We want a robotic lawn mower for our own garden range, built for us under contract, 20,000 a year. It's for owners of long, tough grass who can't use most robots because they cut too short. It should cut at 70 mm at the low end and 90 mm at the high end, set by hand without tools, in a swath of at least 200 mm with the blades at 2,500 rpm. Plan on lawns up to 1,200 m² inside a buried boundary wire, slopes of 30%, and 70 minutes' mowing on a charge at 25 W average. The app has to reach it at the far end of the garden, beyond the house Wi-Fi.

It lives outside all season and gets hosed down, so IP45. It must notice bumps from any side. If someone presses stop or picks it up, the blades must stand still within 2 seconds, and it has to pass IEC 60335-2-107. One person carries it by a handle, so 12.5 kg at most, and the carton allows 700 mm long, 560 wide and 330 high.

The charging station already exists and won't change. It gives 32 V at 1 A for a 21.6 V lithium pack, through a tongue that enters the mower's nose. The tongue is 96 mm wide and 24 high, with its middle 183 mm above the lawn, give or take 5. Two contact plates on its end, as high as the tongue, sit 42 mm apart, centre to centre. This is a mid-priced product: cost counts, but it mustn't look or feel cheap. Processes and suppliers are up to you.

# The design

Three demands pull against each other: a cutter that moves up and down, a body that stands a hose, and an outside that feels every touch. I budget 11 kg, which is 108 N. On a 30% slope the weight pulls back with 108 × 0.287 = 31 N. I add a tenth of the weight for rolling in thick grass, so the drives must push about 42 N.

**Wheels and where the cutter goes**

Two driven wheels at the rear and two free casters in front let the mower turn on the spot. Driving all four wheels would add two gearmotors at 0.65 kg each, 1.3 kg of my 1.5 kg margin before any saving on casters, and would scrub the turf in every turn. With two thirds of the weight on the drive wheels, I don't expect to need it for 30%.

The drive wheels are 240 mm over the lugs. Each needs 42 × 0.12 / 2 = 2.5 N m, and a bought 42 mm brushless planetary gearmotor gives 3.4 rated and 7 peak. At 4,250 / 139 = 30.6 rpm the mower does 0.38 m/s. The wheel sits straight on the gearbox's 10 mm hexagon. At peak torque each flat carries about 7,000 / (6 × 1.9) = 610 N over 2.9 × 19 mm, or 11 MPa on average and 22 at the corners in a snug fit, where PP-GF30 bears about 70. The moulded hexagon has up to 0.2 mm of play a side, which raises the corner figure, so wear from reversing is to be tested. The price of that simplicity is that the gearbox's own bearings carry the wheel, whose middle is 34.5 mm out from the gearbox face. The supplier must confirm that load.

The cutter sits 210 mm ahead of the axle. Three blades on pivots 83 mm out reach a radius of 110, so the swath is 220 mm. The tips stay about 140 mm inside the skirt at the sides and 157 at the nose. The casters stand just far enough out that a swinging wheel clears the blade guard by about 6 mm at the lowest cut. Each caster arm is one bent 8 mm stainless rod, both spindle and axle. With the whole mower on one caster its leg sees 108 × 33 / 50 = 71 MPa.

**Changing the height without opening the box**

I could raise the whole chassis on its wheels, but a knob with the travel I want would then work against 108 N, and the drives would need moving seals. I move only the cutter head, at most 1.25 kg. Its motor sits in an acetal cup that slides in a PA6-GF30 drum, and a sleeve turned by the knob drives a thread on the cup. A single thread of 8.5 mm pitch would take nearly five turns for 41 mm, with no readable dial. Six starts give a lead of 51, so 289 degrees cover 61 to 102 mm in nine settings 5.1 apart. A thread that steep can creep: the head's weight puts 12.3 × 51 / 2π = 0.10 N m on it. A sprung ball under the knob holds about 11 N × 21 mm = 0.23 N m. A rubber bellows closes the gap between cup and floor.

The cutter motor drives the disc directly. Its bridge bears 1.7 A, which at 0.07 N m an ampere is 0.12 N m, or 31 W at 2,500 rpm. Each blade weighs about 2.5 g and pulls 0.0025 × 0.0925 × 262² = 16 N on its pivot. The blades swing freely, so they fold back from a stone.

**A shell that feels**

A switched front bumper would miss knocks from the side and every lift. Instead the whole outer shell floats on four posts, 10 mm each way and 10 upward. Each post is a ball on a stiff coil spring, which bends in a bump, on a plunger that rises in a blind well. Magnets in the plungers work Hall sensors through the sealed well floors, so no hole leads inside. Another magnet, in the cover, shows bumps to a sensor of its own. The console, knob and stop button belong to the chassis, and the shell has an 11 mm gap round them.

Stop and lift signals clear a latch that turns off all three motor bridges and shorts the motor phases without the controller. Only the start key sets it again.

The rear bumper has a hand hole 110 × 36 mm. Carrying there puts up to 110 N on the shell and, I estimate, 65 N on each rear ball. The rubber sockets should hold about 85 N wet. That margin of 85 / 65 = 1.3 won't cover a jerk, and a dropped mower can break a foot. So two steel ropes tie the rear bumper to the underside of the chassis, one on each side of the hand. They hang slack while the shell floats, and come tight when its rear has risen about 25 mm. If the sockets let go, the mower drops at most 15 mm and hangs on the ropes. If shell and arm give 10 mm, as I estimate, that pulls with 2 × 108 × (15 + 10) / 10 = 540 N. Either rope bears 1,000 N alone, and the plug that it hangs by would press on the bumper's ledge with 540 / 58 = 9 MPa. Bending is worse: taken as a shelf 3 mm thick and 34 wide, with the plug 11 mm out, the ledge sees 540 × 11 × 6 / (34 × 3²) = 116 MPa, and ASA breaks near 45. The rib and screw tower beside it help; how much must be worked out, or the ledge thickened.

**Sealing, power and wiring**

Lower and upper chassis close on a 4 mm silicone cord in a groove. The lid's tongue leaves 2.7 mm for it, a squeeze of a third, under 15 screws. A membrane vent evens out the pressure. The gearmotors' shafts leave through die-cast aluminium flanges, each with an O-ring and a lip seal. The bore that takes both gearbox pilot and seal is reamed.

Six 18650 cells give 21.6 × 2.0 = 43 Wh, and 70 minutes at 25 W takes 29. Two gold-plated bronze leaves behind the nose slot meet the station's plates. The 5 V supply also runs from the station, so a flat mower wakes when docked. I buy the gearmotors, cutter motor, pack, bearings, key switch and a combined 4G and GPS module, which lies under the top plastic with its antenna up.

The cutter lead has a loop for its 41 mm of travel. All the sensor, key and radio leads in the lid join one harness with one 30-pole plug, with enough slack to lay the lid beside the tub. The charging wires follow it to a plug of their own.

**Making it at 20,000 a year**

That volume pays for injection moulds, so the large pieces are moulded with draft and even walls: 3 mm ASA outside for sunlight, 3.5 mm PP-GF30 for the chassis. The bumper's grooves and the hand hole each take a slide. The motor cup is moulded lying down so that the mould halves form its thread, which is why it has flats at the parting line. Blades and clamp ring are stamped, and the disc hub is sintered, then tapped.

Casters and drives go into the lower chassis first, then bellows, drum and cutter head from above, then the boards. The lid is built complete with posts and console, plugged in and screwed down. Knob, battery, wheels and cutting parts follow, and the shell snaps on last, after which its two ropes are screwed on from below. For service two screws free the ropes and the shell pulls off its balls, the battery comes out below behind four screws, and each blade hangs on one screw.

**Against the brief**

- Cut height: 61 to 102 mm by hand, but the clicks nearest to 70 and 90 are 71.3 and 91.7. Not met exactly until the lead is 50 mm, with a click at 80. Swath: met, 220 mm against 200.
- Blade speed: 2,500 rpm needs about 24 × 2,500 / 3,000 = 20 V of the pack's 21.6; holding it in thick grass and on a low pack is to be tested. If it sags, the motor needs a faster winding.
- 70 minutes at 25 W: met on capacity, with a third of the pack in reserve. The 25 W average is to be tested.
- 1,200 m²: to be tested. One charge sweeps 0.38 × 0.22 × 4,200 = 350 m² before overlap, and putting those 29 Wh back at about 1 A takes well over an hour.
- 30% slope: met on torque; wet grass must give a grip of 42 / 72 = 0.58, which is to be tested. If it doesn't, the tyres need deeper lugs.
- Boundary wire: to be tested. Both pick-up coils are in the nose, so the mower may reverse only along the track it came by.
- Size: met, about 625 × 505 × 299 mm in 700 × 560 × 330. Mass: met on my budget, 11 kg of 12.5; to be weighed.
- IP45: to be tested. The weak place is the cutter shaft, which relies on the motor's sealed bearings.
- Blades still in 2 s: estimated at 1.4 s, to be tested. Lifting by shell or handle triggers it. Lifting by a wheel or the chassis is caught only by tilt, so a level lift from below is missed. That part isn't met: before release, a sensor must notice the wheels losing the ground and clear the stop latch in time for the 2 seconds. Still to be worked out is how a wheel or caster can drop a little when it loses the ground, and how that works a sensor through the sealed wall. The model doesn't have this yet.
- Bumps from any side: the shell moves 10 mm every way; sensitivity is to be tested.
- Carrying by the handle: to be tested with a jerk and soaked sockets before any is sold. The sockets alone have a margin of only 1.3; if they let go, the two ropes take the 540 N, and each bears 1,000, but the ledge isn't yet shown to hold.
- Charging station: met on fit, though the tongue at its highest passes less than 3 mm under the cover's edge. The contacts touch the plates over the full 5 mm up and down. Charging from 32 V at 1 A is to be tested.
- App reach: to be tested. IEC 60335-2-107: not met while a level lift from below is missed; after that, to be tested.
- Mid-range cost: not costed.

design.py (build123d, millimetres) builds the pieces and their assembly, and ends with product, the parts list, where each made piece names the folder of its shop programs. Its other words: bodies: what moves as one, the first standing still; joins: how the copies of a body hold; joints: a tree, each at 0 in the pose drawn; holds_by: the pair that keeps a setting, or hand, or load; stops: copies that meet at the end of a range; loops: pins that close a linkage; couples: gears, screws, belts and cables; followers: pushed along until they touch; rolls: how it runs on the floor; springs: their two ends; cables: drawn only; order: each copy with the way it comes from, and how far; show: about six seconds of the product at work; slack: loose by nature, but captive; along: threaded on before the wire is fixed; flexes: a piece that bends as the hinge; yearly: how many are made in a year; spec: the ratings, loads, sizes and flows of such a product; drives: what moves each axis. Part 1 of 3:

FILE: design.py
"""Robotic lawn mower, high cut: a sealed chassis on two driven wheels and two casters, under a floating shell.

x points forward from the rear axle, y to the left, z up from the ground.
"""

import math
from bisect import bisect
from functools import cache

from build123d import *


# ---------------------------------------------------------------- sizes: screws, seals and magnets
BIG_PILOT, BIG_CLEAR, BIG_BOSS = 3.1, 4.4, 8.6  # 3.9 thread-forming
SMALL_PILOT, SMALL_CLEAR, SMALL_BOSS = 2.3, 3.3, 6.4  # 2.9 thread-forming
M4_CLEAR = 4.5
BOARD_T, BOARD_BOSS, BOARD_PILOT = 1.6, 7, 8.5
RING_CORD, RING_DEEP, RING_WIDE = 1.5, 1.15, 2.1  # an O-ring between flat faces, and its groove
BEAD_H = 0.4  # a bead that presses into rubber
MAGNET_D, MAGNET_H = 10, 4  # N42, each with its marked north face down
DOWEL_D, DOWEL_PLAY, DOWEL_SLOT = 4.4, 0.2, 1.6  # moulded pins: one stands in a hole, its fellow in a slot

# ---------------------------------------------------------------- sizes: chassis
WALL = 3.5
SPLIT_Z, FLOOR_Z, BAY_Z, DECK_Z, SPINE_Z, TOWER_Z = 180, 142, 88, 200, 268, 279
LID_Z = SPLIT_Z + WALL
REAR_X, BAY_X, FRONT_X, SIDE_Y = -108, 62, 394, 165
CHASSIS = [(REAR_X, -SIDE_Y, 30), (345, -SIDE_Y, 40), (FRONT_X, -112, 30), (FRONT_X, 112, 30), (345, SIDE_Y, 40), (REAR_X, SIDE_Y, 30)]  # (x, y, radius)
DECK, SPINE, TOWER = (-100, 330, 152, 28), (-92, 275, 92, 30), (-81, 40, 50, 26)  # (rear, front, half width, radius)
GROOVE_W, GROOVE_DEEP, TONGUE_H, RIM_W, CORD_D, LUG_OUT = 4.6, 5, 2.3, 7.6, 4, 10.6
CASE_SCREWS = [(x, s * (SIDE_Y + LUG_OUT)) for x in (-72, 62, 150, 238, 320) for s in (1, -1)] + [(REAR_X - LUG_OUT, s * 104) for s in (1, -1)] + [(377.3, s * 145.7) for s in (1, -1)] + [(FRONT_X + LUG_OUT, 0)]
SPRUE_AT = (28, 0)
BATTERY_BAY, BATTERY_TOP, BATTERY_LID = (-92, -26, 61, 5), 143, (-98, -20, 77, 8)
BATTERY_SCREWS = [(x, y) for x in (-79, -39) for y in (70, -70)]
GASKET_T, GASKET_SHEET, GASKET_HOLE = 2, 3, 7.6  # foam, squeezed and free
PACK_X, PACK, PACK_Z, PACK_STRAP = -59, (61.8, 117.8, 50), 90, (50, 20, 0.6)  # 1.2 of play a side at the top of the bay
SOCKET_AT, SOCKET, SOCKET_IN, SOCKET_EAR, SOCKET_SEAT = (-78, 0), (12, 26), 4, 19, BATTERY_TOP + WALL + BOARD_BOSS
SOCKET_SCREWS = [(SOCKET_AT[0], s * SOCKET_EAR) for s in (1, -1)]
KEY_AT, KEY_D, KEY_FLATS, KEY_RING = (-66, -116), 19, 16, 20
VENT_AT, VENT_D, GROMMET_AT, GROMMET_D, GROMMET_HOLE = (40, -122), 12, (348, 0), 10, 2
CLIPS = [(110, 112), (110, -112), (200, -112)]
LID_CLIP_X, LID_CLIP_Y, LID_CLIP_Z, CLIP_REACH, CLIP_R, CLIP_T = (200, 120), 112, 184, 9, 4.4, 2.4
LID_CLIPS = [(x, s * LID_CLIP_Y) for x in LID_CLIP_X for s in (1, -1)]
HARNESS_CLIPS, HARNESS_Z, HARNESS_REACH, HARNESS_R = [(-10, 70), (-10, -70)], 252, 11, 6
SLACK_R, SLACK_X, SLACK_TURNS, SLACK_FALL = 40, 40, 2, 22  # the coil in the lid's harness

# ---------------------------------------------------------------- sizes: running gear
AXLE_Z, WHEEL_Y, WHEEL_W = 120, 195, 35
RIM_R, TYRE_R, LUG_R, SPOKES, SPOKE_W, SPOKE_PHASE = 111, 114.5, 120, 10, 6.5, 34
HEX_AF, HEX_L, SHAFT_D = 10, 19, 12
SEAT_Y, FLANGE_T, FLANGE_PITCH, FLANGE_SIDE, FLANGE_RING = 178, 4, 46, 58, 47
GEAR_D, GEAR_L, MOTOR_L, GEAR_CIRCLE, GEAR_PILOT = 42, 66.5, 60, 35, 22  # 42 mm planetary gearmotor
FLANGE_SCREWS = [(a * FLANGE_PITCH / 2, b * FLANGE_PITCH / 2) for a in (1, -1) for b in (1, -1)]
CASTERS = [(348, 128), (348, -128)]
CASTER_R, CASTER_W, CASTER_RIM, TRAIL, ARM_SIDE, ARM_RUN_Z, ARM_TOP, ARM_END, ARM_D, ARM_BEND = 45, 36, 41, 22, 33, 103, 170, 24, 8, 12
BEARING_D, BEARING_W, SWIVEL_Z, HUB_HALF = 22, 7, (126, 158), 14  # 608 bearings
SPACERS = {"Swivel spacer": SWIVEL_Z[1] - SWIVEL_Z[0] - BEARING_W, "Axle spacer": 2 * (HUB_HALF - BEARING_W)}  # between the inner rings
SHIELD_H, COLLAR_D, COLLAR_W = 6, 16, 8  # DIN 705 collar

# ---------------------------------------------------------------- sizes: cutter and height unit
CUTTER_X = 210
CUT_LOW, CUT_HIGH = 61, 102
CUT_Z = (CUT_LOW + CUT_HIGH) / 2
CUP_Z, CUP_R, CUP_H, CUP_FLOOR, CUP_RING = CUT_Z + 24, 34, 132, 3, 45
LEAD, STARTS, THREAD_H, THREAD_FROM, THREAD_ROOT, THREAD_CREST, THREAD_PLAY = 51, 6, 3, 82, 5.4, 2.4, 0.2
DRUM_Z, DRUM_TOP, DRUM_FLANGE_R, DRUM_SCREW_R, OPENING_R = 147, 205, 70, 64, 55
SPOUT_W, SPOUT_Z, SPOUT_TOP = 28, DRUM_Z + 3 - (CUT_LOW + 24), DRUM_TOP - (CUT_HIGH + 24)  # the spout ends the travel both ways
SPOUT_WALL = 2  # leaves a window of 24 x 10, which passes the motor's JST XHP-8 plug, 22.3 x 5.7
WAVE_BORE, WAVE_D, WAVE_H, WAVE_FREE = 20, 27, 2.2, 4  # holds the sleeve down on the drum with 22 N, and takes up 1 mm either way
SLEEVE_TOP, SLEEVE_RING, SEGMENT_Z, SEGMENT_ARC = SPINE_Z - WALL - WAVE_H, 219, 212, 44
LID_DOWELS, LID_DOWEL_L, DRUM_DOWELS = [(CUTTER_X, s * (SIDE_Y + LUG_OUT)) for s in (1, -1)], 12, (0, 200)  # abeam the knob's stem; degrees round the drum
STEM_D, STEM_TOP, STEM_FLAT = 18, 292.2, 7.3
CUTTER_D, CUTTER_L, CUTTER_CIRCLE, CUTTER_PILOT, CUTTER_SHAFT, CUTTER_FLAT = 52, 58, 38, 16, 8, 3
CUTTER_JOURNAL = 10  # the shoulder that the hub is drawn against: 31 mm2, 80 MPa at 2.5 kN
HUB_Z, HUB_T, HUB_D, HUB_TOP, HUB_CIRCLE, HUB_SPIGOT = CUT_Z + 7, 7, 38, CUT_Z + 21, 28, 14
GUARD_R, GUARD_T, GUARD_BORE, BELLOWS_T = 119, 2.5, 21, 1.5
CLAMP_D, CLAMP_T, CLAMP_Z = 66, 2.5, CUP_Z - BELLOWS_T - GUARD_T
DISC_R, DISC_T, DISC_Z, PIVOT_R = 95, 3, CUT_Z + 1.4, 83
INSERT_HOLE, INSERT_L, INSERT_BOSS = 5.6, 8, 12  # M4 heat-set insert
BLADE_L, BLADE_W, BLADE_T, BLADE_EYE, BLADE_HOLE, BLADE_BEVEL = 35, 18, 0.6, 8, 6.8, 20
KNOB_D, KNOB_TOP, KNOB_FOOT, KNOB_T = 57, 297, 289, 2.5
KNOB_SEAT = 294.4  # under its screw
CLICKS, DETENT_R, BALL_D, DIMPLE, DETENT_FLOOR, DETENT_TOP = 10, 21, 5, 0.8, 274, 293.6
BALL_Z, DETENT_SEAT = KNOB_TOP - KNOB_T + DIMPLE - BALL_D / 2, 1.7

# ---------------------------------------------------------------- sizes: shell posts
FLOAT = 10  # the shell gives this much each way and upward
POSTS = [(285, 128), (285, -128), (-55, 128), (-55, -128)]
WELL_D, WELL_Z, CAP_SCREW, CAP_TOP = 25, 166, 21, 210
PLUNGER_D, POST_SPRING_Z, COLLAR_Z, POST_BALL_Z, POST_BALL_D, POST_SPRING_D, POST_WIRE = 12, 216, 244, 258, 13, 13, 2
POST_BEND_Z, POST_SPIGOT_D = (POST_SPRING_Z + COLLAR_Z) / 2, POST_SPRING_D - 2 * POST_WIRE + 0.18
POST_COILS, PLUNGER_FLAT, STUD_HEX, LIFT_MAGNET_Z = 9, 11.2, 10, WELL_Z + 0.7
POST_PITCH, RIDGE_H, RIDGE_ROOT, RIDGE_TIP = (COLLAR_Z - POST_SPRING_Z - 2 * POST_WIRE) / POST_COILS, 0.45, 1, 0.3  # the groove between two wires that touch is 0.33 wide at that height
BUMP = round(math.degrees(math.asin(FLOAT / (POST_BALL_Z - POST_BEND_Z))))
SOCKET_D, SOCKET_Z, SOCKET_H = 17.6, 252, 15
SOCKET_THROAT, SOCKET_LIP = (5.5, POST_BALL_Z - 3.8), (4.2, POST_BALL_Z + 5.3)  # (radius, z) under and over the ball
BUMP_AT, BUMP_MAGNET_Z = (90, 77), 271.5

# ---------------------------------------------------------------- sizes: console and nose
CONSOLE_Z, CONSOLE_T = 288, 3
CONSOLE = [(-88, -59, 32), (130, -59, 500), (238, -44, 110), (298, 0, 14), (238, 44, 110), (130, 59, 500), (-88, 59, 32)]
STOP_X, STOP, STOP_TOP = -58, (-19, 19, 30, 9), 295
STOP_TRAVEL, STOP_WELL_Z, STOP_MAGNET_Z = 4, 242, 247  # the button runs 36 deep in its well, so a push on a corner can't cock it
KEYS, LAMPS, KEY_CAP_D, KEYMAT, KEYMAT_T = [(-10, y) for y in (-26, 0, 26)], [(10, y) for y in (-12, 0, 12)], 13, (-23, 19, 38, 5), 1.5
KEY_WEB_D, KEY_WEB_T, KEY_TOP, KEY_SWITCH_H, KEY_GAP = 18, 0.7, CONSOLE_Z + 2, 5, 0.5
KEYMAT_SQUEEZE, KEYMAT_SCREW_OUT, KEYMAT_SCREW_Y = 0.35, 5, 24  # four of the console's screws stand round the keymat and keep its rim squeezed
CONSOLE_SCREWS = [(x, s * KEYMAT_SCREW_Y, TOWER_Z) for x in (KEYMAT[0] - KEYMAT_SCREW_OUT, KEYMAT[1] + KEYMAT_SCREW_OUT) for s in (1, -1)] + [(120, 42, SPINE_Z), (120, -42, SPINE_Z), (262, 0, SPINE_Z)]
PANEL_Z, PANEL_T, PANEL_REAR = 286, 2.5, 130
PANEL_SCREWS, PANEL_SEAT = [(326, 0), (280, 58), (280, -58)], 277
CARRIER, CARRIER_TOP, CARRIER_T = (372, 420, 92, 6), 205, 2.5
CARRIER_ARCH, CARRIER_BAY = (44, 195), (398, 30)  # (half width, height) of the way under its middle; (back, half width) of the bay in which the contacts spring
CARRIER_SCREWS = [(364, 64), (364, -64)]
# The station's tongue, 96 x 24 with two plates on its end, meets the crowns at the middle of the slot, 8 high or low.
# It presses each back with 1.2 N a millimetre, and stops on the carrier after 8, at a strain of 0.34%
CONTACTS, CONTACT_W, CONTACT_T, CONTACT_R, TERMINAL_T, TERMINAL_L = [(381, 21), (381, -21)], 12, 0.5, 2, 0.6, 12
CONTACT_LEGS = [(6, 39), (-72, 18), (-50, 7)]  # a leaf that hangs down ahead of the carrier: (tail behind the screw, flat ahead of it), then (bend, flat after it)

# Coil springs: (outside, wire, fitted length, free length, active coils)
SPRINGS = {"post": (POST_SPRING_D, POST_WIRE, COLLAR_Z - POST_SPRING_Z, 28.5, POST_COILS), "lift": (15.6, 1, DECK_Z - WELL_Z - 3, 35, 6), "stop": (18, 1.2, STOP_TOP - 2.5 - STOP_WELL_Z, 62, 8),
           "detent": (4.8, 0.7, BALL_Z - DETENT_SEAT - DETENT_FLOOR, 21.5, 12)}

# ---------------------------------------------------------------- sizes: boards
MAIN_BOARD, MAIN_Z, MAIN_HOLES = (-62, 82, 80, 4), BATTERY_TOP + WALL + BOARD_BOSS, [(x, y) for x in (-50, 74) for y in (52, -52)]
LOOP_BOARD, LOOP_Z, LOOP_HOLES = (360, 386, 104, 3), FLOOR_Z + WALL + BOARD_BOSS, [(373, y) for y in (72, 0, -72)]
KEY_BOARD, KEY_BOARD_Z, KEY_HOLES = (-35, 31, 39, 4), 266 - BOARD_T, [(x, y) for x in (-28, 24) for y in (32, -32)]
HALL_BOARD, HALL_HOLES = (-14, 30, 7.5, 2), [(-9, 0), (9, 0)]
RADIO_AT, RADIO, RADIO_HOLES = (84, -6), (60, 40), [(-26, -16), (26, 16)]
# Each Hall board hangs face down: (x, y, z of the face that its bosses stand on, way of its plug).
HALLS = [*[(x, y, WELL_Z - 3, 180 * (x > 0)) for x, y in POSTS], (*BUMP_AT, SPINE_Z - WALL, 180), (STOP_X, 0, STOP_WELL_Z - 3, 270)]
# The middle of each socket on its board.
PLUGS = {"battery": (-54, 0), "key": (-54, -28), "charge": (-54, 26), "left": (-20, 63), "cutter": (12, 63), "right": (44, 63), "loop": (74, 10), "lid": (46, -72)}
# The lid's one plug, JST PUD 2 x 15: the cores of each branch, from pin 1.
LID_PINS = {"keypad": ["+3V3", "KEY1", "KEY2", "KEY3", "LAMP1", "LAMP2", "LAMP3", "GND"], "radio": ["+5V", "RADIO_TX", "RADIO_RX", "GND"],
            **{line.lower(): ["+3V3", line, "GND"] for line in ("BUMP", "STOP", "LIFT1", "LIFT2", "LIFT3", "LIFT4")}}
LOOP_PLUG, KEY_PLUG, HALL_PLUG, HALL_LEAD = (373, -40), (22, 0), (21, 0), 27

# ---------------------------------------------------------------- sizes: bumper shell and top cover
SKIN = 3  # wall of bumper and cover
NOSE_X = 477
# The plan of the skirt: (distance round from the nose, degrees turned).
HEADING = [(0, 0), (60, 3), (120, 11), (185, 38), (250, 66), (330, 80), (440, 87.5), (570, 90), (800, 90)]
STATIONS = [*range(0, 100, 20), *range(100, 150, 6), *range(154, 235, 12), *range(238, 335, 8), *range(345, 435, 15), *range(440, 580, 8), *range(588, 732, 12), 734, 756, 778, 800]
# Character lines of the bumper, from the skirt up: (distance round, inset from the plan, height).
SKIRT_EDGE = [(0, 0, 45), (800, 0, 45)]
KERB_LINE = [(0, 0.4, 63), (148, 0.4, 65), (176, 0.7, 80), (800, 0.7, 80)]
KERB_TOP = [(0, 1.8, 65), (148, 1.8, 67), (176, 2, 82), (262, 2, 82), (360, 0.8, 83), (800, 0.8, 83)]
ARCH_LINE = [(0, 2.3, 92), (270, 2.3, 103), (440, 1.7, 118), (510, 2.6, 170), (571, 3.4, 212), (606, 3.6, 228), (638, 3.6, 232), (672, 3.6, 226), (705, 3.2, 210), (725, 3, 189), (752, 2.4, 152), (800, 1.5, 110)]
LEDGE_OUT = [(0, 3, 105), (90, 3, 108), (116, 3, 111), (141, 3.2, 127), (176, 3.2, 127), (227, 3.2, 126), (280, 3.2, 126), (358, 3, 131), (440, 3, 137), (461, 3.2, 144), (488, 4, 170), (511, 5, 193), (538, 7, 215),
             (561, 9, 234), (582, 10, 250), (613, 11, 263), (650, 11, 264), (687, 11, 254), (725, 11, 230), (746, 11, 207), (800, 8, 140)]
LEDGE_IN = [(0, 10, 111), (88, 10, 115), (110, 10, 118), (135, 10, 134), (176, 10, 135), (227, 10, 134), (280, 10, 135), (358, 10, 140), (438, 10, 145), (458, 10, 152), (485, 11, 178), (511, 12, 205), (538, 12, 220),
            (561, 15, 239), (582, 17, 254), (613, 18, 268), (650, 18, 270), (687, 18, 260), (725, 18, 236), (746, 18, 213), (800, 15, 146)]
BAND_OUT = [(0, 13, 139), (86, 12.5, 141), (151, 11.5, 145), (211, 11.5, 145), (243, 11.5, 144), (261, 11.5, 150), (283, 12.5, 169), (306, 14, 193), (325, 15, 202), (409, 15, 210), (511, 16, 216), (538, 17, 224),
            (561, 20, 243), (582, 23, 257), (613, 24, 272), (650, 25, 275), (687, 25, 265), (725, 25, 241), (746, 24, 218), (800, 21, 151)]
BAND_IN = [(0, 13.5, 145), (66, 13.5, 146), (146, 17, 151), (211, 18, 152), (240, 18, 153), (256, 18, 160), (277, 19, 181), (299, 19.5, 199), (325, 19, 205), (409, 19, 213), (511, 20, 219), (538, 21, 227),
           (561, 25, 246), (582, 28, 260), (613, 30, 275), (650, 31, 278), (687, 31, 269), (725, 31, 245), (746, 30, 222), (800, 27, 155)]
BROW_LINE = [(0, 18, 201), (86, 18, 202), (146, 20, 203), (210, 21, 203), (266, 21, 203), (299, 22, 205), (325, 22.5, 208), (409, 22.5, 216), (511, 23.5, 222), (538, 25, 230),
             (561, 29, 249), (582, 33, 263), (613, 36, 277), (650, 37, 282), (687, 37, 273), (725, 37, 248), (746, 36, 225), (800, 33, 158)]
SEAM = [(0, 24, 207), (77, 24, 207), (142, 26, 209), (210, 27, 209), (269, 27, 209), (330, 26.5, 211), (416, 26.5, 219), (511, 27.5, 225), (538, 29, 233),
        (561, 33, 251), (582, 38, 265), (613, 42, 279), (650, 43, 284), (687, 43, 276), (725, 43, 251), (746, 42, 228), (800, 39, 161)]
REBATE = 5  # the cover's edge lies this far down in the bumper
SEAM_GAP = 0.6
SHELL_SCREWS = [(124, 2), (262, 2), (390, 2), (480, 2), (646, 13)]  # (distance round, depth of the cup)
FLANGE_W, EAR_W, EAR_INSET = 9, 25, 14.5
WHEEL_CUT = (113, 42)  # the cut that shows the wheel: its height at the axle, its slope in degrees
SLOT_Z, SLOT_FOOT_W, SLOT_LEAN, SLOT_BACK, SLOT_FLARE = 163, 108, 18, 447, 0.4
GROOVES = [(70, 244, 182, 186), (64, 231, 162, 166)]  # (from, to, height there, height there)
# The top cover. Round the tail its edge is (distance round, x, y, z).
COVER_LEAVES = 720
COVER_TAIL = [(742, -100, -205, 234), (756, -113, -197, 222), (772, -121, -178, 217), (810, -133, -120, 215), (850, -140, -60, 215), (890, -142, 0, 215)]
COVER_STATIONS = [s for s in STATIONS if s <= COVER_LEAVES] + [731, 742, 749, 756, 764, 772, 784, 796, 810, 830, 850, 870, 890]
LIP = [(0, 3, 19), (210, 3, 21), (330, 3, 24), (511, 2.5, 21), (533, 1.5, 15), (556, 0.6, 7), (582, 0.4, 5), (724, 0.4, 5), (772, 1, 10), (890, 2, 16)]  # (distance round, lean, height)
RIM_OUT = [(0, 377, 0, 282), (75, 374, -36, 282), (150, 362, -70, 283), (220, 335, -98, 284), (290, 294, -113, 286), (416, 206, -120, 291), (511, 128, -122, 293), (610, 36, -122, 294),
           (687, -40, -120, 293), (724, -68, -115, 291), (756, -88, -104, 290), (810, -111, -66, 288), (850, -119, -33, 288), (890, -121, 0, 288)]
RIM_IN = [(0, 348, 0, 290), (75, 346, -28, 290), (150, 337, -55, 290), (220, 317, -77, 291), (290, 285, -89, 293), (416, 204, -97, 298), (511, 128, -98, 299), (610, 36, -98, 299),
          (687, -40, -96, 298), (724, -64, -92, 297), (756, -81, -84, 296), (810, -101, -56, 294), (850, -107, -28, 294), (890, -109, 0, 294)]
TROUGH_Z = 283
TROUGH_BANK = [(0, 6), (220, 9), (416, 15), (687, 15), (756, 9), (810, 6), (890, 6)]  # (distance round, width of the bank)
CROWN = [(0, 9), (200, 8), (400, 5), (530, 5), (610, 2), (687, 2), (756, 11), (890, 9)]
# Lines on the slope: (distance round, per cent of the way from shoulder to rim, height off the crown).
VALLEY = [(0, 5, 0), (526, 5, 0), (546, 9, -1), (567, 27, -4), (600, 50, -3), (638, 64, -2), (695, 66, -1), (742, 45, 0), (790, 30, 0), (890, 30, 0)]
SCOOP_FOOT = [(0, 10, 0), (322, 10, 0), (352, 11, -2), (390, 34, -6), (425, 58, -7), (443, 63, -7), (492, 65, -5), (570, 71, -1), (610, 74, 0), (695, 76, 0), (790, 52, 0), (890, 52, 0)]
SCOOP_TOP = [(0, 15, 0), (315, 15, 0), (339, 17, 0), (377, 43, 0), (412, 70, 0), (433, 77, 0), (492, 75, 0), (570, 78, 0), (610, 82, 0), (695, 86, 0), (790, 74, 0), (890, 74, 0)]
BADGE = [(360, 0), (358, 34), (348, 73), (398, 60), (404, 30), (405, 0)]
RIM_SEAM_X, RIM_SEAM_IN, SEAM_W = 194, 0.16, 1.4  # where it crosses the rim; how far across the rim it runs

# ---------------------------------------------------------------- sizes: rear bumper
TAIL, TAIL_FOOT, TAIL_TOP = (-145, 0, 182, 30), SKIRT_EDGE[0][2], 215 - SEAM_GAP  # its plan at the skirt
TAIL_ENDS = [(-116, TAIL_FOOT), (-104, 190), (-86, TAIL_TOP - SKIN)]  # (x, z) along the front edge of its sides
TAIL_NOTCH, TAIL_RIBS, TAIL_RIB_DEEP = (-104, 0, 104, 12), (-140, -78, 78, 140), 9
TAIL_SCREWS, TAIL_TOWER = [(x, s * y, seat) for x, y, seat in ((-122, 50, 252), (-96, 160, 240)) for s in (1, -1)], 15  # (x, y, seat)
GRIP, GRIP_Z, GRIP_PROUD = (-55, 55, 18, 14), 150, 5  # the hand hole and its collar
TETHER_TOPS, TETHER_FEET = [(-128, s * 71) for s in (1, -1)], [(-82, s * 94) for s in (1, -1)]  # two ropes, from the bumper's ledge to the chassis's underside
TETHER_HOLE, TETHER_PLUG, TETHER_EYE = 8.4, (12, 2, 9), (8, 1.2, 14, 2.2)  # the eye passes the hole; plug: (head, its height, length below it); eye: (across, thickness, length, height of the rope)


# ---------------------------------------------------------------- features that many pieces share
CUT = Mode.SUBTRACT


def lean(height, draft):
    return abs(height) * math.tan(math.radians(draft))


def ring_of(radius, count, first=0.0, about=(0, 0)):
    return [(about[0] + radius * math.cos(a), about[1] + radius * math.sin(a)) for a in (math.radians(first + 360 * k / count) for k in range(count))]


def oblong(rear, front, half, radius, y=0.0):
    return [(rear, y - half, radius), (front, y - half, radius), (front, y + half, radius), (rear, y + half, radius)]


def outline(corners, grow=0.0, z=0.0):
    """A sketch from corners (x, y, radius) that run anticlockwise, grown all round."""
    points, arcs = [Vector(x, y, z) for x, y, _ in corners], []
    for k, p in enumerate(points):
        u, v = (p - points[k - 1]).normalized(), (points[(k + 1) % len(points)] - p).normalized()
        turn = math.atan2(u.cross(v).Z, u.dot(v))
        corner = p + Vector(u.Y + v.Y, -u.X - v.X) * (grow / (1 + u.dot(v)))
        r = max(corners[k][2] + grow * math.copysign(1, turn), 0.3)
        reach = r * math.tan(abs(turn) / 2)
        arcs.append((corner - u * reach, corner + (v - u).normalized() * (r / math.cos(turn / 2) - r), corner + v * reach))
    return Face(Wire([e for k, arc in enumerate(arcs) for e in (Edge.make_line(arcs[k - 1][2], arc[0]), Edge.make_three_point_arc(*arc))]))


def drafted(corners, root, tip, grow=0.0, draft=1.0, edge=0.0):
    """An outline drawn from z = root to z = tip with draft, its far edge rounded."""
    solid = Solid.make_loft([outline(corners, grow, root).outer_wire(), outline(corners, grow - lean(tip - root, draft), tip).outer_wire()], ruled=True)
    return solid.fillet(edge, [e for e in solid.edges() if abs(e.center().Z - tip) < 1e-6]) if edge else solid


def peg(x, y, root, tip, d, draft=1.0, on=Plane.XY):
    """A round boss or hole, d across at its root."""
    seat = Plane(on.from_local_coords((x, y, root)), on.x_dir, on.z_dir * math.copysign(1, tip - root))
    return Solid.make_cone(d / 2, d / 2 - lean(tip - root, draft), abs(tip - root), seat) if draft else Solid.make_cylinder(d / 2, abs(tip - root), seat)


def pegs(points, root, tip, d, draft=1.0, on=Plane.XY):
    return [peg(x, y, root, tip, d, draft, on) for x, y in points]


def rib(a, b, root, tip, width, draft=0.6, on=Plane.XY):
    """A straight rib from a to b, that wide at its root."""
    a, b = Vector(*a), Vector(*b)
    run = (b - a).normalized()
    side = Vector(-run.Y, run.X)
    rims = [Wire.make_polygon([on.from_local_coords(p + run * (e * less) + side * (s * (width / 2 - less)) + Vector(0, 0, z)) for p, e, s in ((a, 1, -1), (b, -1, -1), (b, -1, 1), (a, 1, 1))])
            for z, less in ((root, 0), (tip, lean(tip - root, draft)))]
    return Solid.make_loft(rims, ruled=True)


def dowel(x, y, root, tip):
    """A moulded pin with a pointed end."""
    shoulder = tip - math.copysign(2.5, tip - root)
    return peg(x, y, root, shoulder, DOWEL_D, 0.5) + peg(x, y, shoulder, tip, DOWEL_D - 2 * lean(shoulder - root, 0.5), 25)


def dowel_hole(x, y, mouth, end, turn=None, grow=0.0):
    """The hole for a moulded pin; with turn, a slot that points that way. With grow, the lug round it."""
    r = (DOWEL_D + DOWEL_PLAY) / 2 + grow
    if turn is None:
        return peg(x, y, mouth, end, 2 * r, 0.5)
    return Pos(x, y) * Rot(0, 0, turn) * drafted(oblong(-r - DOWEL_SLOT / 2, r + DOWEL_SLOT / 2, r, r - 0.2), mouth, end, draft=0.5)


def section(*points):
    """A sketch of (radius, z) points, to be revolved about z."""
    return Face(Wire.make_polygon([(r, 0, z) for r, z in points]))


def hoop(radius, root, tip, width, draft):
    """A groove or bead round the z axis, that wide at its root."""
    near, far = width / 2, width / 2 - lean(tip - root, draft)
    return Solid.revolve(section((radius - near, root), (radius + near, root), (radius + far, tip), (radius - far, tip)), 360, Axis.Z)


def bearing_seat(x, y, mouth, way):
    """A moulded 608 seat: a lead-in, and six ribs that the bearing crushes by 0.1 each."""
    floor = mouth + way * BEARING_W
    ribs = pegs(ring_of(BEARING_D / 2 + 1.9, 6, 30, (x, y)), mouth, floor, 4, 0)
    return peg(x, y, mouth, floor, BEARING_D + 0.36, 0.5).cut(*ribs) + peg(x, y, mouth, mouth + way * 0.8, BEARING_D + 1.2, 45)


def sheet_section(points, wall):
    """The section of a thin wall whose middle runs through (radius, z) points."""
    points, sides = [Vector(*p) for p in points], []
    for k, p in enumerate(points):
        u, v = (p - points[k - 1] if k else points[1] - p).normalized(), (points[k + 1] - p if k < len(points) - 1 else p - points[k - 1]).normalized()
        sides.append(Vector(u.Y + v.Y, -u.X - v.X) * (wall / 2 / (1 + u.dot(v))))
    rim = [p + s for p, s in zip(points, sides)] + [p - s for p, s in zip(points, sides)][::-1]
    return section(*[(p.X, p.Y) for p in rim])


def folded_section(points, wall):
    """The section of a bellows: a wall with round folds."""
    middle = Wire.make_polygon(points, close=False)
    middle = middle.fillet_2d(0.8 * wall, [v for v in middle.vertices() if all((Vector(v) - Vector(*p)).length > 1e-6 for p in (points[0], points[-1]))])
    return Face(middle.offset_2d(wall / 2)).rotate(Axis.X, 90)


def bulged(r, z, half, side):
    """Points of a wall that has draft both ways from z."""
    return [(r + side * lean(half, 0.6), z - half), (r, z), (r + side * lean(half, 0.6), z + half)]


# ---------------------------------------------------------------- sculpted walls, lofted between character lines
def along(table, s, free=False):
    """The row of a table at s, on a curve through its rows that doesn't overshoot them (free: the smoothest one)."""
    k = min(max(bisect([row[0] for row in table], s) - 1, 0), len(table) - 2)
    h, out = table[k + 1][0] - table[k][0], []
    t = (s - table[k][0]) / h
    for c in range(1, len(table[0])):
        def slope(i):
            spans = [(table[j + 1][0] - table[j][0], (table[j + 1][c] - table[j][c]) / (table[j + 1][0] - table[j][0])) for j in (i - 1, i) if 0 <= j < len(table) - 1]
            (a, p), (b, q) = spans[0], spans[-1]
            return (b * p + a * q) / (a + b) if free else 2 * p * q / (p + q) if p * q > 0 else 0
        out.append((1 + 2 * t) * (1 - t) ** 2 * table[k][c] + t * (1 - t) ** 2 * h * slope(k) + t * t * (3 - 2 * t) * table[k + 1][c] + t * t * (t - 1) * h * slope(k + 1))
    return out


@cache
def plan(s):
    """The skirt's plan on the right side at s: the point, and the way inward."""
    turns = [math.radians(along(HEADING, s * (i + 0.5) / 60)[0]) for i in range(60)]
    turn = math.radians(along(HEADING, s)[0])
    return Vector(NOSE_X - sum(map(math.sin, turns)) * s / 60, -sum(map(math.cos, turns)) * s / 60), Vector(-math.cos(turn), math.sin(turn))


def spot(s, inset, z):
    point, inward = plan(s)
    return point + inward * inset + Vector(0, 0, z)


def across(table, s):
    """A row of an (s, x, y, z) table that ends square on the centre plane."""
    first, last = table[1], table[-2]
    return Vector(*along([(-first[0], first[1], -first[2], first[3]), *table, (2 * table[-1][0] - last[0], last[1], -last[2], last[3])], s, free=True))


def flipped(p):
    return Vector(p.X, -p.Y, p.Z)


def way(line, i):
    """Along a line at its point i; square to the centre plane where it ends there."""
    if i in (0, len(line) - 1) and abs(line[i].Y) < 1e-6:
        return Vector(0, 1 if i else -1, 0)
    run = line[min(i + 1, len(line) - 1)] - line[max(i - 1, 0)]
    return Vector(run.X, run.Y if i < len(line) - 1 else 0, run.Z).normalized()


def on_strip(strip, i, t):
    """A strip is two lines, or three if it is crowned; its point at station i, t of the way across."""
    a, b = strip[0][i], strip[-1][i]
    return a + (b - a) * t + ((strip[1][i] - (a + b) / 2) * (4 * t * (1 - t)) if len(strip) == 3 else Vector())


def blended(strips, reach):
    """The strips with the creases between them rounded over so many millimetres; 0 leaves one sharp."""
    count, out = range(len(strips[0][0])), []
    width = lambda k, i: (strips[k][-1][i] - strips[k][0][i]).length
    back = lambda k, i: 0 if k in (0, len(strips)) or not reach[k - 1] else (reach[k - 1] ** -2 + (0.42 * width(k - 1, i)) ** -2 + (0.42 * width(k, i)) ** -2) ** -0.5
    for k, strip in enumerate(strips):
        spans = [(back(k, i) / width(k, i), 1 - back(k + 1, i) / width(k, i)) for i in count]
        lines = [[on_strip(strip, i, a + (b - a) * t) for i, (a, b) in zip(count, spans)] for t in ((0, 0.5, 1) if len(strip) == 3 else (0, 1))]
        if k and reach[k - 1]:
            out.append([out[-1][-1], [(a + b) / 4 + c / 2 for a, b, c in zip(out[-1][-1], lines[0], strip[0])], lines[0]])
        out.append(lines)
    return out


def lining(strips, wall):
    """The same strips, one wall further in."""
    def shifted(line, sides):
        out = []
        for i, p in enumerate(line):
            run = way(line, i)
            m, n = (run.cross(on_strip(s, i, t + 0.01) - on_strip(s, i, t - 0.01)).normalized() for s, t in (sides[0], sides[-1]))
            step, level = (m + n) * (wall / (1 + m.dot(n))), Vector(run.X, run.Y)
            out.append(p + step - run * (step.dot(level) / run.dot(level)))
        return out
    creases = [shifted(strips[k][0] if k < len(strips) else strips[-1][-1], [(strips[j], k - j) for j in (k - 1, k) if 0 <= j < len(strips)]) for k in range(len(strips) + 1)]
    return [[creases[k], *([shifted(s[1], [(s, 0.5)])] if len(s) == 3 else []), creases[k + 1]] for k, s in enumerate(strips)]


def reverse(strips):
    return [s[::-1] for s in strips[::-1]]


def skinned(strips, stations):
    """A solid lofted through the strips on both sides of the centre plane; flat faces close what is left open."""
    def curve(line):
        pace = [way(line, i) * ((line[i] - line[j]).length / abs(stations[i] - stations[j])) for i, j in ((0, 1), (len(line) - 1, len(line) - 2))]
        return Edge.make_spline(line, tangents=pace, parameters=[float(s) for s in stations], scale=False)
    faces = [f for strip in strips for f in Shell.make_loft([Wire([curve(line)]) for line in strip]).faces()]
    faces += [f.mirror(Plane.XZ) for f in faces]
    first, last = strips[0][0], strips[-1][-1]
    tail = [e for f in faces for e in f.edges() if abs(first[-1].Y) > 1 and all(abs((e @ t).X - first[-1].X) < 0.01 for t in (0, 0.5, 1))]
    for line in (first, last) if first is not last else ():
        rim = [curve(line), curve(line).mirror(Plane.XZ), *([Edge.make_line(line[-1], flipped(line[-1]))] if tail else [])]
        faces.append(Face(Wire(rim)))
        tail += rim[2:]
    faces += [Face(w) for w in Wire.combine(tail, 1e-4)] if tail else []
    return Solid(Shell(faces)).fix()


def level(line, z, spread=0.0):
    """A line laid flat at z, and spread outward by so much a millimetre that it went down."""
    return [Vector(p.X, p.Y, z) + Vector(-way(line, i).Y, way(line, i).X).normalized() * (spread * (p.Z - z)) for i, p in enumerate(line)]


# ---------------------------------------------------------------- bumper shell
def flange_width(s):
    return FLANGE_W + (EAR_W - FLANGE_W) * max(math.cos(min(max(abs(s - at) - 12, 0) / 28, 1) * math.pi / 2) ** 2 for at, _ in SHELL_SCREWS)


@cache
def bumper_strips():
    """Outside and inside of the bumper, from the skirt's edge to the flange's."""
    lines = [[spot(s, *along(table, s)) for s in STATIONS] for table in (SKIRT_EDGE, KERB_LINE, KERB_TOP, ARCH_LINE, LEDGE_OUT, LEDGE_IN, BAND_OUT, BAND_IN, BROW_LINE, SEAM)]
    seam = [(s, *along(SEAM, s)) for s in STATIONS]
    lines += [[spot(s, d + 0.3, z - REBATE) for s, d, z in seam], [spot(s, d + flange_width(s), z - REBATE) for s, d, z in seam]]
    plain = lines[:1] + lines[3:]
    *inside, _, _, (_, tip) = lining([list(pair) for pair in zip(plain, plain[1:])], SKIN)
    root = [Vector(p.X, p.Y, q.Z) + plan(s)[1] * 1.2 for s, p, q in zip(STATIONS, inside[-1][-1], tip)]
    inside += [[inside[-1][-1], root], [root, [p - plan(s)[1] * 0.2 for s, p in zip(STATIONS, tip)]]]
    inside[0][0] = [spot(s, SKIN, SKIRT_EDGE[0][2]) for s in STATIONS]
    outside = blended([list(pair) for pair in zip(lines[:9], lines[1:10])], [0, 0, 3, 0, 0, 0, 0, 0]) + [lines[9:11], lines[10:12]]
    return outside, inside


def wheel_cut():
    height, slope = WHEEL_CUT
    rise = math.tan(math.radians(slope))
    with BuildPart() as cut:
        with BuildSketch(Plane.XZ):
            Polygon((-300, height + 300 * rise), (-300, -60), ((height + 60) / rise, -60), align=None)
        extrude(amount=400, both=True)
    return cut.part


def slot_plug(grow, back):
    """The charging slot, which flares toward the front."""
    with BuildPart() as plug:
        for x, flare in ((back, (back - SLOT_BACK) * SLOT_FLARE), (SLOT_BACK + 32, 32 * SLOT_FLARE)):
            with BuildSketch(Plane((x, 0, SLOT_Z), (0, 1, 0), (1, 0, 0.055))) as outline:
                half, foot, top = SLOT_FOOT_W / 2 + grow + flare, -grow - flare, 170
                lean = (top - foot) * math.tan(math.radians(SLOT_LEAN))
                Polygon((-half, foot), (half, foot), (half + lean, top), (-half - lean, top), align=None)
                fillet(outline.vertices().group_by(Axis.Y)[0], 12 + grow + flare)
        loft()
    return plug.part


def shell_screws():
    """(x, y, z of the boss's seat, z of the flange) for each screw between bumper and cover."""
    seats = [(spot(s, along(SEAM, s)[0] + EAR_INSET, along(SEAM, s)[1] - REBATE), deep) for s, deep in SHELL_SCREWS]
    return [(round(p.X), round(p.Y) * side, round(p.Z) - deep, p.Z) for p, deep in seats for side in (1, -1)]


@cache
def bumper_features():
    """What is added inside the bumper, what the cavity takes out of it, and its grooves."""
    band = [[spot(s, along(table, s)[0] + SKIN / 2, z) for s in STATIONS] for table, z in ((BAND_IN, 144), (BROW_LINE, 200.5))]
    clip = skinned([band], STATIONS)
    frame = (slot_plug(SKIN, SLOT_BACK) & clip).solids()
    cups = [peg(x, y, top - 1.5, seat - SKIN, 16.4) for x, y, seat, top in shell_screws()]
    pockets = [peg(x, y, top + 6, seat, 10.2 + 0.035 * (top + 6 - seat)) + peg(x, y, seat + 1, seat - SKIN, 4.7) for x, y, seat, top in shell_screws()]
    grooves = []
    for start, end, z0, z1 in GROOVES:
        sections = []
        for k in range(13):
            s, z = start + (end - start) * k / 12, z0 + (z1 - z0) * min(k / 7, 1) * (2 - min(k / 7, 1))
            (d0, low), (d1, high) = along(BAND_IN, s), along(BROW_LINE, s)
            d = d0 + (d1 - d0) * (z - low) / (high - low) + 1.1 - 0.7 * (k / 12) ** 4
            sections.append(Wire.make_polygon([spot(s, d, z - 0.7), spot(s, d, z + 0.7), spot(s, d - 3, z + 1.8), spot(s, d - 3, z - 1.8)]))
        grooves += [Solid.make_loft(sections), Solid.make_loft(sections).mirror(Plane.XZ)]
    return [*frame, *cups], [slot_plug(0, SLOT_BACK - 14), *pockets], grooves


@cache
def make_bumper_shell():
    outside, inside = bumper_strips()
    added, taken, grooves = bumper_features()
    with BuildPart() as shell:
        add(skinned([*outside, [outside[-1][-1], inside[-1][-1]], *reverse(inside), [inside[0][0], outside[0][0]]], STATIONS))
        add(wheel_cut(), mode=Mode.SUBTRACT)
        add(added)
        add(taken, mode=Mode.SUBTRACT)
        add(grooves, mode=Mode.SUBTRACT)
    return shell.part


# ---------------------------------------------------------------- top cover
@cache
def cover_strips(wall=0.0):
    """The top cover from its edge to the trough's floor; with a wall, that much further in."""
    if wall:
        inside = lining(cover_strips(), wall)
        inside[0][0] = [Vector(p.X, p.Y, q.Z) for p, q in zip(inside[0][0], cover_strips()[0][0])]
        inside[-1][-1] = level(inside[-1][-1], TROUGH_Z - wall)
        return inside
    seam = lambda s: spot(s, along(SEAM, s)[0] + SEAM_GAP + 0.3, along(SEAM, s)[1] - REBATE + SEAM_GAP)
    tail = [(s, *seam(s)) for s in (COVER_LEAVES - 12, COVER_LEAVES)] + COVER_TAIL
    edge = [seam(s) if s <= COVER_LEAVES else across(tail, s) for s in COVER_STATIONS]
    inward = lambda line, i: Vector(way(line, i).Y, -way(line, i).X).normalized()
    shoulder = [p + inward(edge, i) * along(LIP, s)[0] + Vector(0, 0, along(LIP, s)[1]) for i, (s, p) in enumerate(zip(COVER_STATIONS, edge))]
    rim_out, rim_in = ([across(table, s) for s in COVER_STATIONS] for table in (RIM_OUT, RIM_IN))
    floor = level([p + inward(rim_in, i) * along(TROUGH_BANK, s)[0] for i, (s, p) in enumerate(zip(COVER_STATIONS, rim_in))], TROUGH_Z)

    def slope(rows):
        return [a + (b - a) * (v / 100) + Vector(0, 0, off + along(CROWN, s)[0] * v * (100 - v) / 2500) for s, a, b, (v, off) in zip(COVER_STATIONS, shoulder, rim_out, rows)]
    marks = [[along(table, s) for s in COVER_STATIONS] for table in ([(0, 0, 0), (890, 0, 0)], VALLEY, SCOOP_FOOT, SCOOP_TOP, [(0, 100, 0), (890, 100, 0)])]
    slopes = [[slope(a), slope([((p[0] + q[0]) / 2, (p[1] + q[1]) / 2) for p, q in zip(a, b)]), slope(b)] for a, b in zip(marks, marks[1:])]
    return [[edge, shoulder], *slopes, [rim_out, rim_in], [rim_in, floor]]


def cover_outside():
    return blended(cover_strips(), [5, 3, 2, 2, 3, 0])


@cache
def under_cover(wall):
    """All that lies under the cover's face, that far in."""
    strips = cover_strips(wall)
    return skinned([[level(strips[0][0], 150, 0.05), strips[0][0]], *strips], COVER_STATIONS)


@cache
def cover_features():
    """What is added inside the cover, and what the cavity takes out of it."""
    with BuildSketch(Plane.XY.offset(255)) as badge:
        Polygon(*BADGE[:0:-1], *[(x, -y) for x, y in BADGE], align=None)
        fillet(badge.vertices().filter_by(lambda v: v.X > BADGE[0][0]), 7)
        offset(amount=-SEAM_W, mode=Mode.SUBTRACT)
    # One seam runs round the front of the rim and crosses it on each side; the badge's ends in it
    rim = [across(RIM_OUT, s) * (1 - RIM_SEAM_IN) + across(RIM_IN, s) * RIM_SEAM_IN for s in range(0, 481, 20)]
    hatches = []
    for inset in (0, SEAM_W):
        half = [p + Vector(way(rim, i).Y, -way(rim, i).X) * inset for i, p in enumerate(rim)]
        with BuildSketch(Plane.XY.offset(255)) as hatch:
            with BuildLine():
                edge = Spline([(p.X, -p.Y) for p in half[:0:-1]] + [(p.X, p.Y) for p in half])
                Line(edge @ 1, edge @ 0)
            make_face()
            split(bisect_by=Plane.YZ.offset(RIM_SEAM_X + inset))
        hatches.append(hatch.sketch)
    lines = (badge.sketch + hatches[0]) - hatches[1] - outline(oblong(0, RIM_SEAM_X + 5, 86, 1), z=255)
    seams = (extrude(lines, 50, dir=(0, 0, 1)) - under_cover(0.6)).solids()
    window = drafted(CONSOLE, TROUGH_Z - SKIN, TROUGH_Z + 0.5, FLOAT + 1, -3)
    posts = [peg(x, y, 305, seat, 10.4, 0.5).cut(peg(x, y, seat, 305, BIG_PILOT + 0.2, 0.5)) for x, y, seat, *_ in shell_screws() + TAIL_SCREWS]
    tubes = [peg(x, y, 305, SOCKET_Z, SOCKET_D + 6, 0.5).cut(peg(x, y, SOCKET_Z, SOCKET_Z + SOCKET_H, SOCKET_D + 0.3, 0.5), peg(x, y, SOCKET_Z, 305, SOCKET_D - 2, 0.5)) for x, y in POSTS]
    bosses = (Compound(posts + tubes) & under_cover(SKIN / 2)).solids()
    floor = TROUGH_Z - SKIN / 2
    magnet = peg(*BUMP_AT, floor, BUMP_MAGNET_Z, MAGNET_D + 3.4).cut(peg(*BUMP_AT, BUMP_MAGNET_Z, BUMP_MAGNET_Z + MAGNET_H, MAGNET_D + 0.15, 0.6), peg(*BUMP_AT, BUMP_MAGNET_Z, floor - SKIN / 2, MAGNET_D - 1.4))
    pockets = [peg(x, y, TROUGH_Z + 0.5, PANEL_SEAT, SMALL_BOSS + 0.4) + peg(x, y, PANEL_SEAT + 1, PANEL_SEAT - 2.5, SMALL_CLEAR + 0.2) for x, y in PANEL_SCREWS]
    return [*bosses, magnet, *pegs(PANEL_SCREWS, floor, PANEL_SEAT - 2.5, SMALL_BOSS + 5.4)], [window, *pockets, *seams]


@cache
def make_top_cover():
    outside, inside = cover_outside(), cover_strips(SKIN)
    added, taken = cover_features()
    with BuildPart() as cover:
        add(skinned([*reverse(inside), [inside[0][0], outside[0][0]], *outside], COVER_STATIONS))
        add(added)
        add(taken, mode=Mode.SUBTRACT)
    return cover.part


# ---------------------------------------------------------------- rear bumper
def grip_plane():
    """On the rear bumper's face at the hand hole, facing back."""
    return Plane((TAIL[0] + lean(GRIP_Z - TAIL_FOOT, 1), 0, GRIP_Z), (0, 1, 0), (-1, 0, 0))


def tail_hollow():
    """The room inside the rear bumper, and all that lies ahead of its sides."""
    with BuildPart() as room:
        with BuildSketch(Plane.XZ):
            Polygon(*TAIL_ENDS[::-1], (60, TAIL_FOOT), (60, TAIL_TOP - SKIN), align=None)
        extrude(amount=260, both=True)
        add(drafted(oblong(*TAIL), TAIL_FOOT, TAIL_TOP - SKIN, -SKIN, edge=1))
        add([peg(x, y, TAIL_TOP - SKIN, seat - SKIN, TAIL_TOWER - 4.6) for x, y, seat in TAIL_SCREWS])
    return room.part


def make_rear_bumper():
    """Part of the floating shell: it guards the blades from behind, and a hand in its grip raises the rear posts before the wheels leave the ground."""
    on, inside = grip_plane().location, TAIL[0] + SKIN
    with BuildPart() as bumper:
        add(drafted(oblong(*TAIL), TAIL_FOOT, TAIL_TOP, edge=4))
        add([peg(x, y, TAIL_TOP, seat, TAIL_TOWER) for x, y, seat in TAIL_SCREWS])
        add([tail_hollow(), *[peg(x, y, seat - SKIN, seat, BIG_CLEAR + 0.3) for x, y, seat in TAIL_SCREWS]], mode=CUT)
        add([drafted(shape, TAIL_TOP - SKIN, TAIL_TOP, draft=-3) for shape in (oblong(*TAIL_NOTCH), oblong(TAIL_ENDS[-1][0], 60, 260, 1))], mode=CUT)
        add(pegs(TETHER_TOPS, TAIL_TOP, TAIL_TOP - SKIN, TETHER_HOLE, 0.5), mode=CUT)
        # Ribs that taper from the ledge down the wall, and the collar round the hand hole
        add([Solid.make_loft([outline(oblong(x - 1, x + deep, half, 0.3, y), z=z).outer_wire() for x, deep, half, z in
                              ((inside + lean(TAIL_TOP - TAIL_FOOT, 1), TAIL_RIB_DEEP, 1.1, TAIL_TOP - 2), (inside + lean(GRIP_Z - 20 - TAIL_FOOT, 1), 1, 0.45, GRIP_Z - 20))], ruled=True) for y in TAIL_RIBS])
        add(on * drafted(oblong(*GRIP), -1, GRIP_PROUD, SKIN + 0.3, edge=1))
        add(on * drafted(oblong(*GRIP), -SKIN - 1, GRIP_PROUD, draft=-1), mode=CUT)
    return bumper.part


# ---------------------------------------------------------------- top panel
def make_top_panel():
    bank = [a + (b - a) * ((a.Z - PANEL_Z) / (a.Z - b.Z)) for a, b in zip(*cover_strips()[-1])]
    bank = [Vector(p.X, p.Y, PANEL_Z) for p in bank if p.X > PANEL_REAR - 25][::3]
    edge = [p + Vector(way(bank, i).Y, -way(bank, i).X) * 0.9 for i, p in enumerate(bank)]
    with BuildPart() as panel:
        with BuildSketch(Plane.XY.offset(PANEL_Z)):
            with BuildLine():
                rim = Spline([(p.X, -p.Y) for p in edge[:0:-1]] + [(p.X, p.Y) for p in edge])
                Line(rim @ 1, rim @ 0)
            make_face()
            add(outline(CONSOLE, FLOAT + 1), mode=CUT)
            split(bisect_by=Plane.YZ.offset(PANEL_REAR))
        extrude(amount=PANEL_T)
        add(pegs(PANEL_SCREWS, PANEL_Z, PANEL_SEAT, SMALL_BOSS))
        add(pegs(PANEL_SCREWS, PANEL_SEAT, PANEL_Z, SMALL_PILOT + 0.1, 0.5), mode=CUT)
    return panel.part


def make_ball_socket():
    """EPDM of 60 Shore A. Its throat closes under the ball and carries the chassis when the mower is picked up by its shell or grip."""
    ball, top = POST_BALL_D / 2, SOCKET_Z + SOCKET_H
    with BuildPart() as socket:
        revolve(section((7, SOCKET_Z), (SOCKET_D / 2, SOCKET_Z), (SOCKET_D / 2, top - 0.6), (SOCKET_D / 2 - 0.6, top), (5.5, top), SOCKET_LIP, SOCKET_THROAT), Axis.Z)
        with Locations((0, 0, POST_BALL_Z)):
            Sphere(ball, mode=CUT)
    return socket.part


# ---------------------------------------------------------------- chassis
def drive_plane(side):
    """Across the axle, facing out on that side (1 is the left)."""
    return Plane((0, 0, AXLE_Z), (1, 0, 0), (0, side, 0))


def drum_screws():
    return ring_of(DRUM_SCREW_R, 4, 45, (CUTTER_X, 0))

def make_lower_chassis():
    floor, bay_floor, roof = FLOOR_Z + WALL, BAY_Z + WALL, BATTERY_TOP + WALL

    def tub(wall):
        deep = drafted(CHASSIS, SPLIT_Z, BAY_Z + wall, -wall, edge=6 - wall)
        return deep.cut(drafted(oblong(BAY_X - wall, 450, 220, 12 + wall), BAY_Z - 10, FLOOR_Z + wall, draft=1.5, edge=4 + wall))

    def lid_dowel_holes(grow=0.0):
        return [dowel_hole(*at, SPLIT_Z, SPLIT_Z - 14, turn, grow) for at, turn in zip(LID_DOWELS, (None, 90))]

    with BuildPart() as chassis:
        # Tub, sealing channel, and lugs for the lid's screws and pins
        add([tub(0), drafted(CHASSIS, SPLIT_Z, SPLIT_Z - GROOVE_DEEP - 3, RIM_W)])
        add(pegs(CASE_SCREWS, SPLIT_Z, SPLIT_Z - 14, BIG_BOSS) + lid_dowel_holes(2.2))
        add(drafted(CHASSIS, SPLIT_Z, SPLIT_Z - GROOVE_DEEP, GROOVE_W).cut(drafted(CHASSIS, SPLIT_Z, SPLIT_Z - GROOVE_DEEP, draft=-1)), mode=CUT)
        add(tub(WALL), mode=CUT)
        add(pegs(CASE_SCREWS, SPLIT_Z, SPLIT_Z - 14, BIG_PILOT + 0.1, 0.5) + lid_dowel_holes(), mode=CUT)
        # Floor ribs round the cutter opening, and cable clips
        add([rib(a, b, floor - 1, floor + 10, 2.6) for a, b in zip(ring_of(DRUM_FLANGE_R + 3, 6, 30, (CUTTER_X, 0)), ring_of(146, 6, 30, (CUTTER_X, 0))) if abs(a[0] - CUTTER_X) > 1])
        add([rib((x, -SIDE_Y + 2), (x, SIDE_Y - 2), floor - 1, floor + 8, 2.6) for x in (92, 326)])
        add([rib((x, s * 82), (x, s * (SIDE_Y - 3)), bay_floor - 1, bay_floor + 22, 2.6) for x in (-32, 34) for s in (1, -1)])
        add(peg(CUTTER_X, 0, floor - 1, floor + 11, 2 * DRUM_FLANGE_R + 9))
        add(peg(CUTTER_X, 0, floor + 11, floor, 2 * DRUM_FLANGE_R + 4), mode=CUT)
        add([rib((x - 5, y + s * 6), (x + 5, y + s * 6), floor - 1, floor + 20, 2.6) for x, y in CLIPS for s in (1, -1)])
        add(pegs(drum_screws(), FLOOR_Z, DRUM_Z - 17, BIG_BOSS) + pegs(drum_screws(), floor, DRUM_Z, BIG_BOSS) + [dowel(*ring_of(DRUM_SCREW_R, 1, a, (CUTTER_X, 0))[0], floor, DRUM_Z + 7) for a in DRUM_DOWELS])
        add([peg(CUTTER_X, 0, floor, FLOOR_Z, 2 * OPENING_R), *pegs(drum_screws(), DRUM_Z, DRUM_Z - 14, BIG_PILOT + 0.1, 0.5)], mode=CUT)
        # Battery bay, key switch and board bosses
        add([drafted(oblong(*BATTERY_BAY), BAY_Z, roof, WALL, edge=3), *pegs(BATTERY_SCREWS, bay_floor, BAY_Z + 16, BIG_BOSS)])
        add([rib((x, y), (x, y * 0.88), bay_floor - 1, BAY_Z + 13, 2.6) for x, y in BATTERY_SCREWS])
        add([drafted(oblong(*BATTERY_BAY), BAY_Z, BATTERY_TOP), *pegs(BATTERY_SCREWS, BAY_Z, BAY_Z + 13, BIG_PILOT + 0.1, 0.5)], mode=CUT)
        add(peg(*KEY_AT, bay_floor, BAY_Z, KEY_D + 0.4) & Pos(*KEY_AT) * drafted(oblong(-KEY_D, KEY_D, KEY_FLATS / 2 + 0.2, 1), bay_floor, BAY_Z), mode=CUT)
        add(pegs(TETHER_FEET, bay_floor, BAY_Z + 20, BIG_BOSS))  # blind bosses for the tethers' screws
        add(pegs(TETHER_FEET, BAY_Z, BAY_Z + 17, BIG_PILOT + 0.1, 0.5), mode=CUT)
        add(pegs(SOCKET_SCREWS, roof, SOCKET_SEAT, SMALL_BOSS + 0.2))
        add([Pos(*SOCKET_AT) * drafted(oblong(-SOCKET[0] / 2, SOCKET[0] / 2, SOCKET[1] / 2, 2), roof, BATTERY_TOP, 0.25, 0.5), *pegs(SOCKET_SCREWS, SOCKET_SEAT, SOCKET_SEAT - BOARD_PILOT, SMALL_PILOT + 0.1, 0.5)], mode=CUT)
        add([peg(x, y, (roof if x < 0 else floor) - 1, MAIN_Z, SMALL_BOSS + 0.2) for x, y in MAIN_HOLES] + pegs(LOOP_HOLES, floor, LOOP_Z, SMALL_BOSS))
        add(pegs(MAIN_HOLES, MAIN_Z, MAIN_Z - BOARD_PILOT, SMALL_PILOT + 0.1, 0.5) + pegs(LOOP_HOLES, LOOP_Z, LOOP_Z - BOARD_PILOT, SMALL_PILOT + 0.1, 0.5), mode=CUT)
        # Caster towers with two 608 seats each
        low, high = SWIVEL_Z[0], SWIVEL_Z[1] + BEARING_W
        add(pegs(CASTERS, FLOOR_Z, low, 28) + pegs(CASTERS, floor, high, 28))
        add(pegs(CASTERS, high, low, 20.2, 0.5) + [bearing_seat(x, y, *end) for x, y in CASTERS for end in ((low, 1), (high, -1))], mode=CUT)
        # Gearmotor seats
        for side in (1, -1):
            on, root = drive_plane(side), SIDE_Y - 2.7
            add([peg(0, 0, root, SEAT_Y, GEAR_D + 11.5, on=on), *pegs(FLANGE_SCREWS, root, SEAT_Y, BIG_BOSS, on=on), *[rib((a * 0.75, b * 0.75), (a, b), root, SEAT_Y, 3, on=on) for a, b in FLANGE_SCREWS]])
            add([peg(0, 0, SEAT_Y, SIDE_Y - 7, GEAR_D + 3.5, on=on), *pegs(FLANGE_SCREWS, SEAT_Y, SIDE_Y, BIG_PILOT + 0.1, 0.5, on)], mode=CUT)
    return chassis.part


def hall_place(x, y, z, turn):
    return Pos(x, y, z - BOARD_BOSS) * Rot(0, 0, turn) * Rot(180, 0, 0)


def hall_holes(hall):
    return [tuple((hall_place(*hall) * Pos(*hole)).position)[:2] for hole in HALL_HOLES]


def radio_holes():
    return [(RADIO_AT[0] + x, RADIO_AT[1] + y) for x, y in RADIO_HOLES]


def cap_screws():
    return [(x + s * CAP_SCREW, y) for x, y in POSTS for s in (1, -1)]
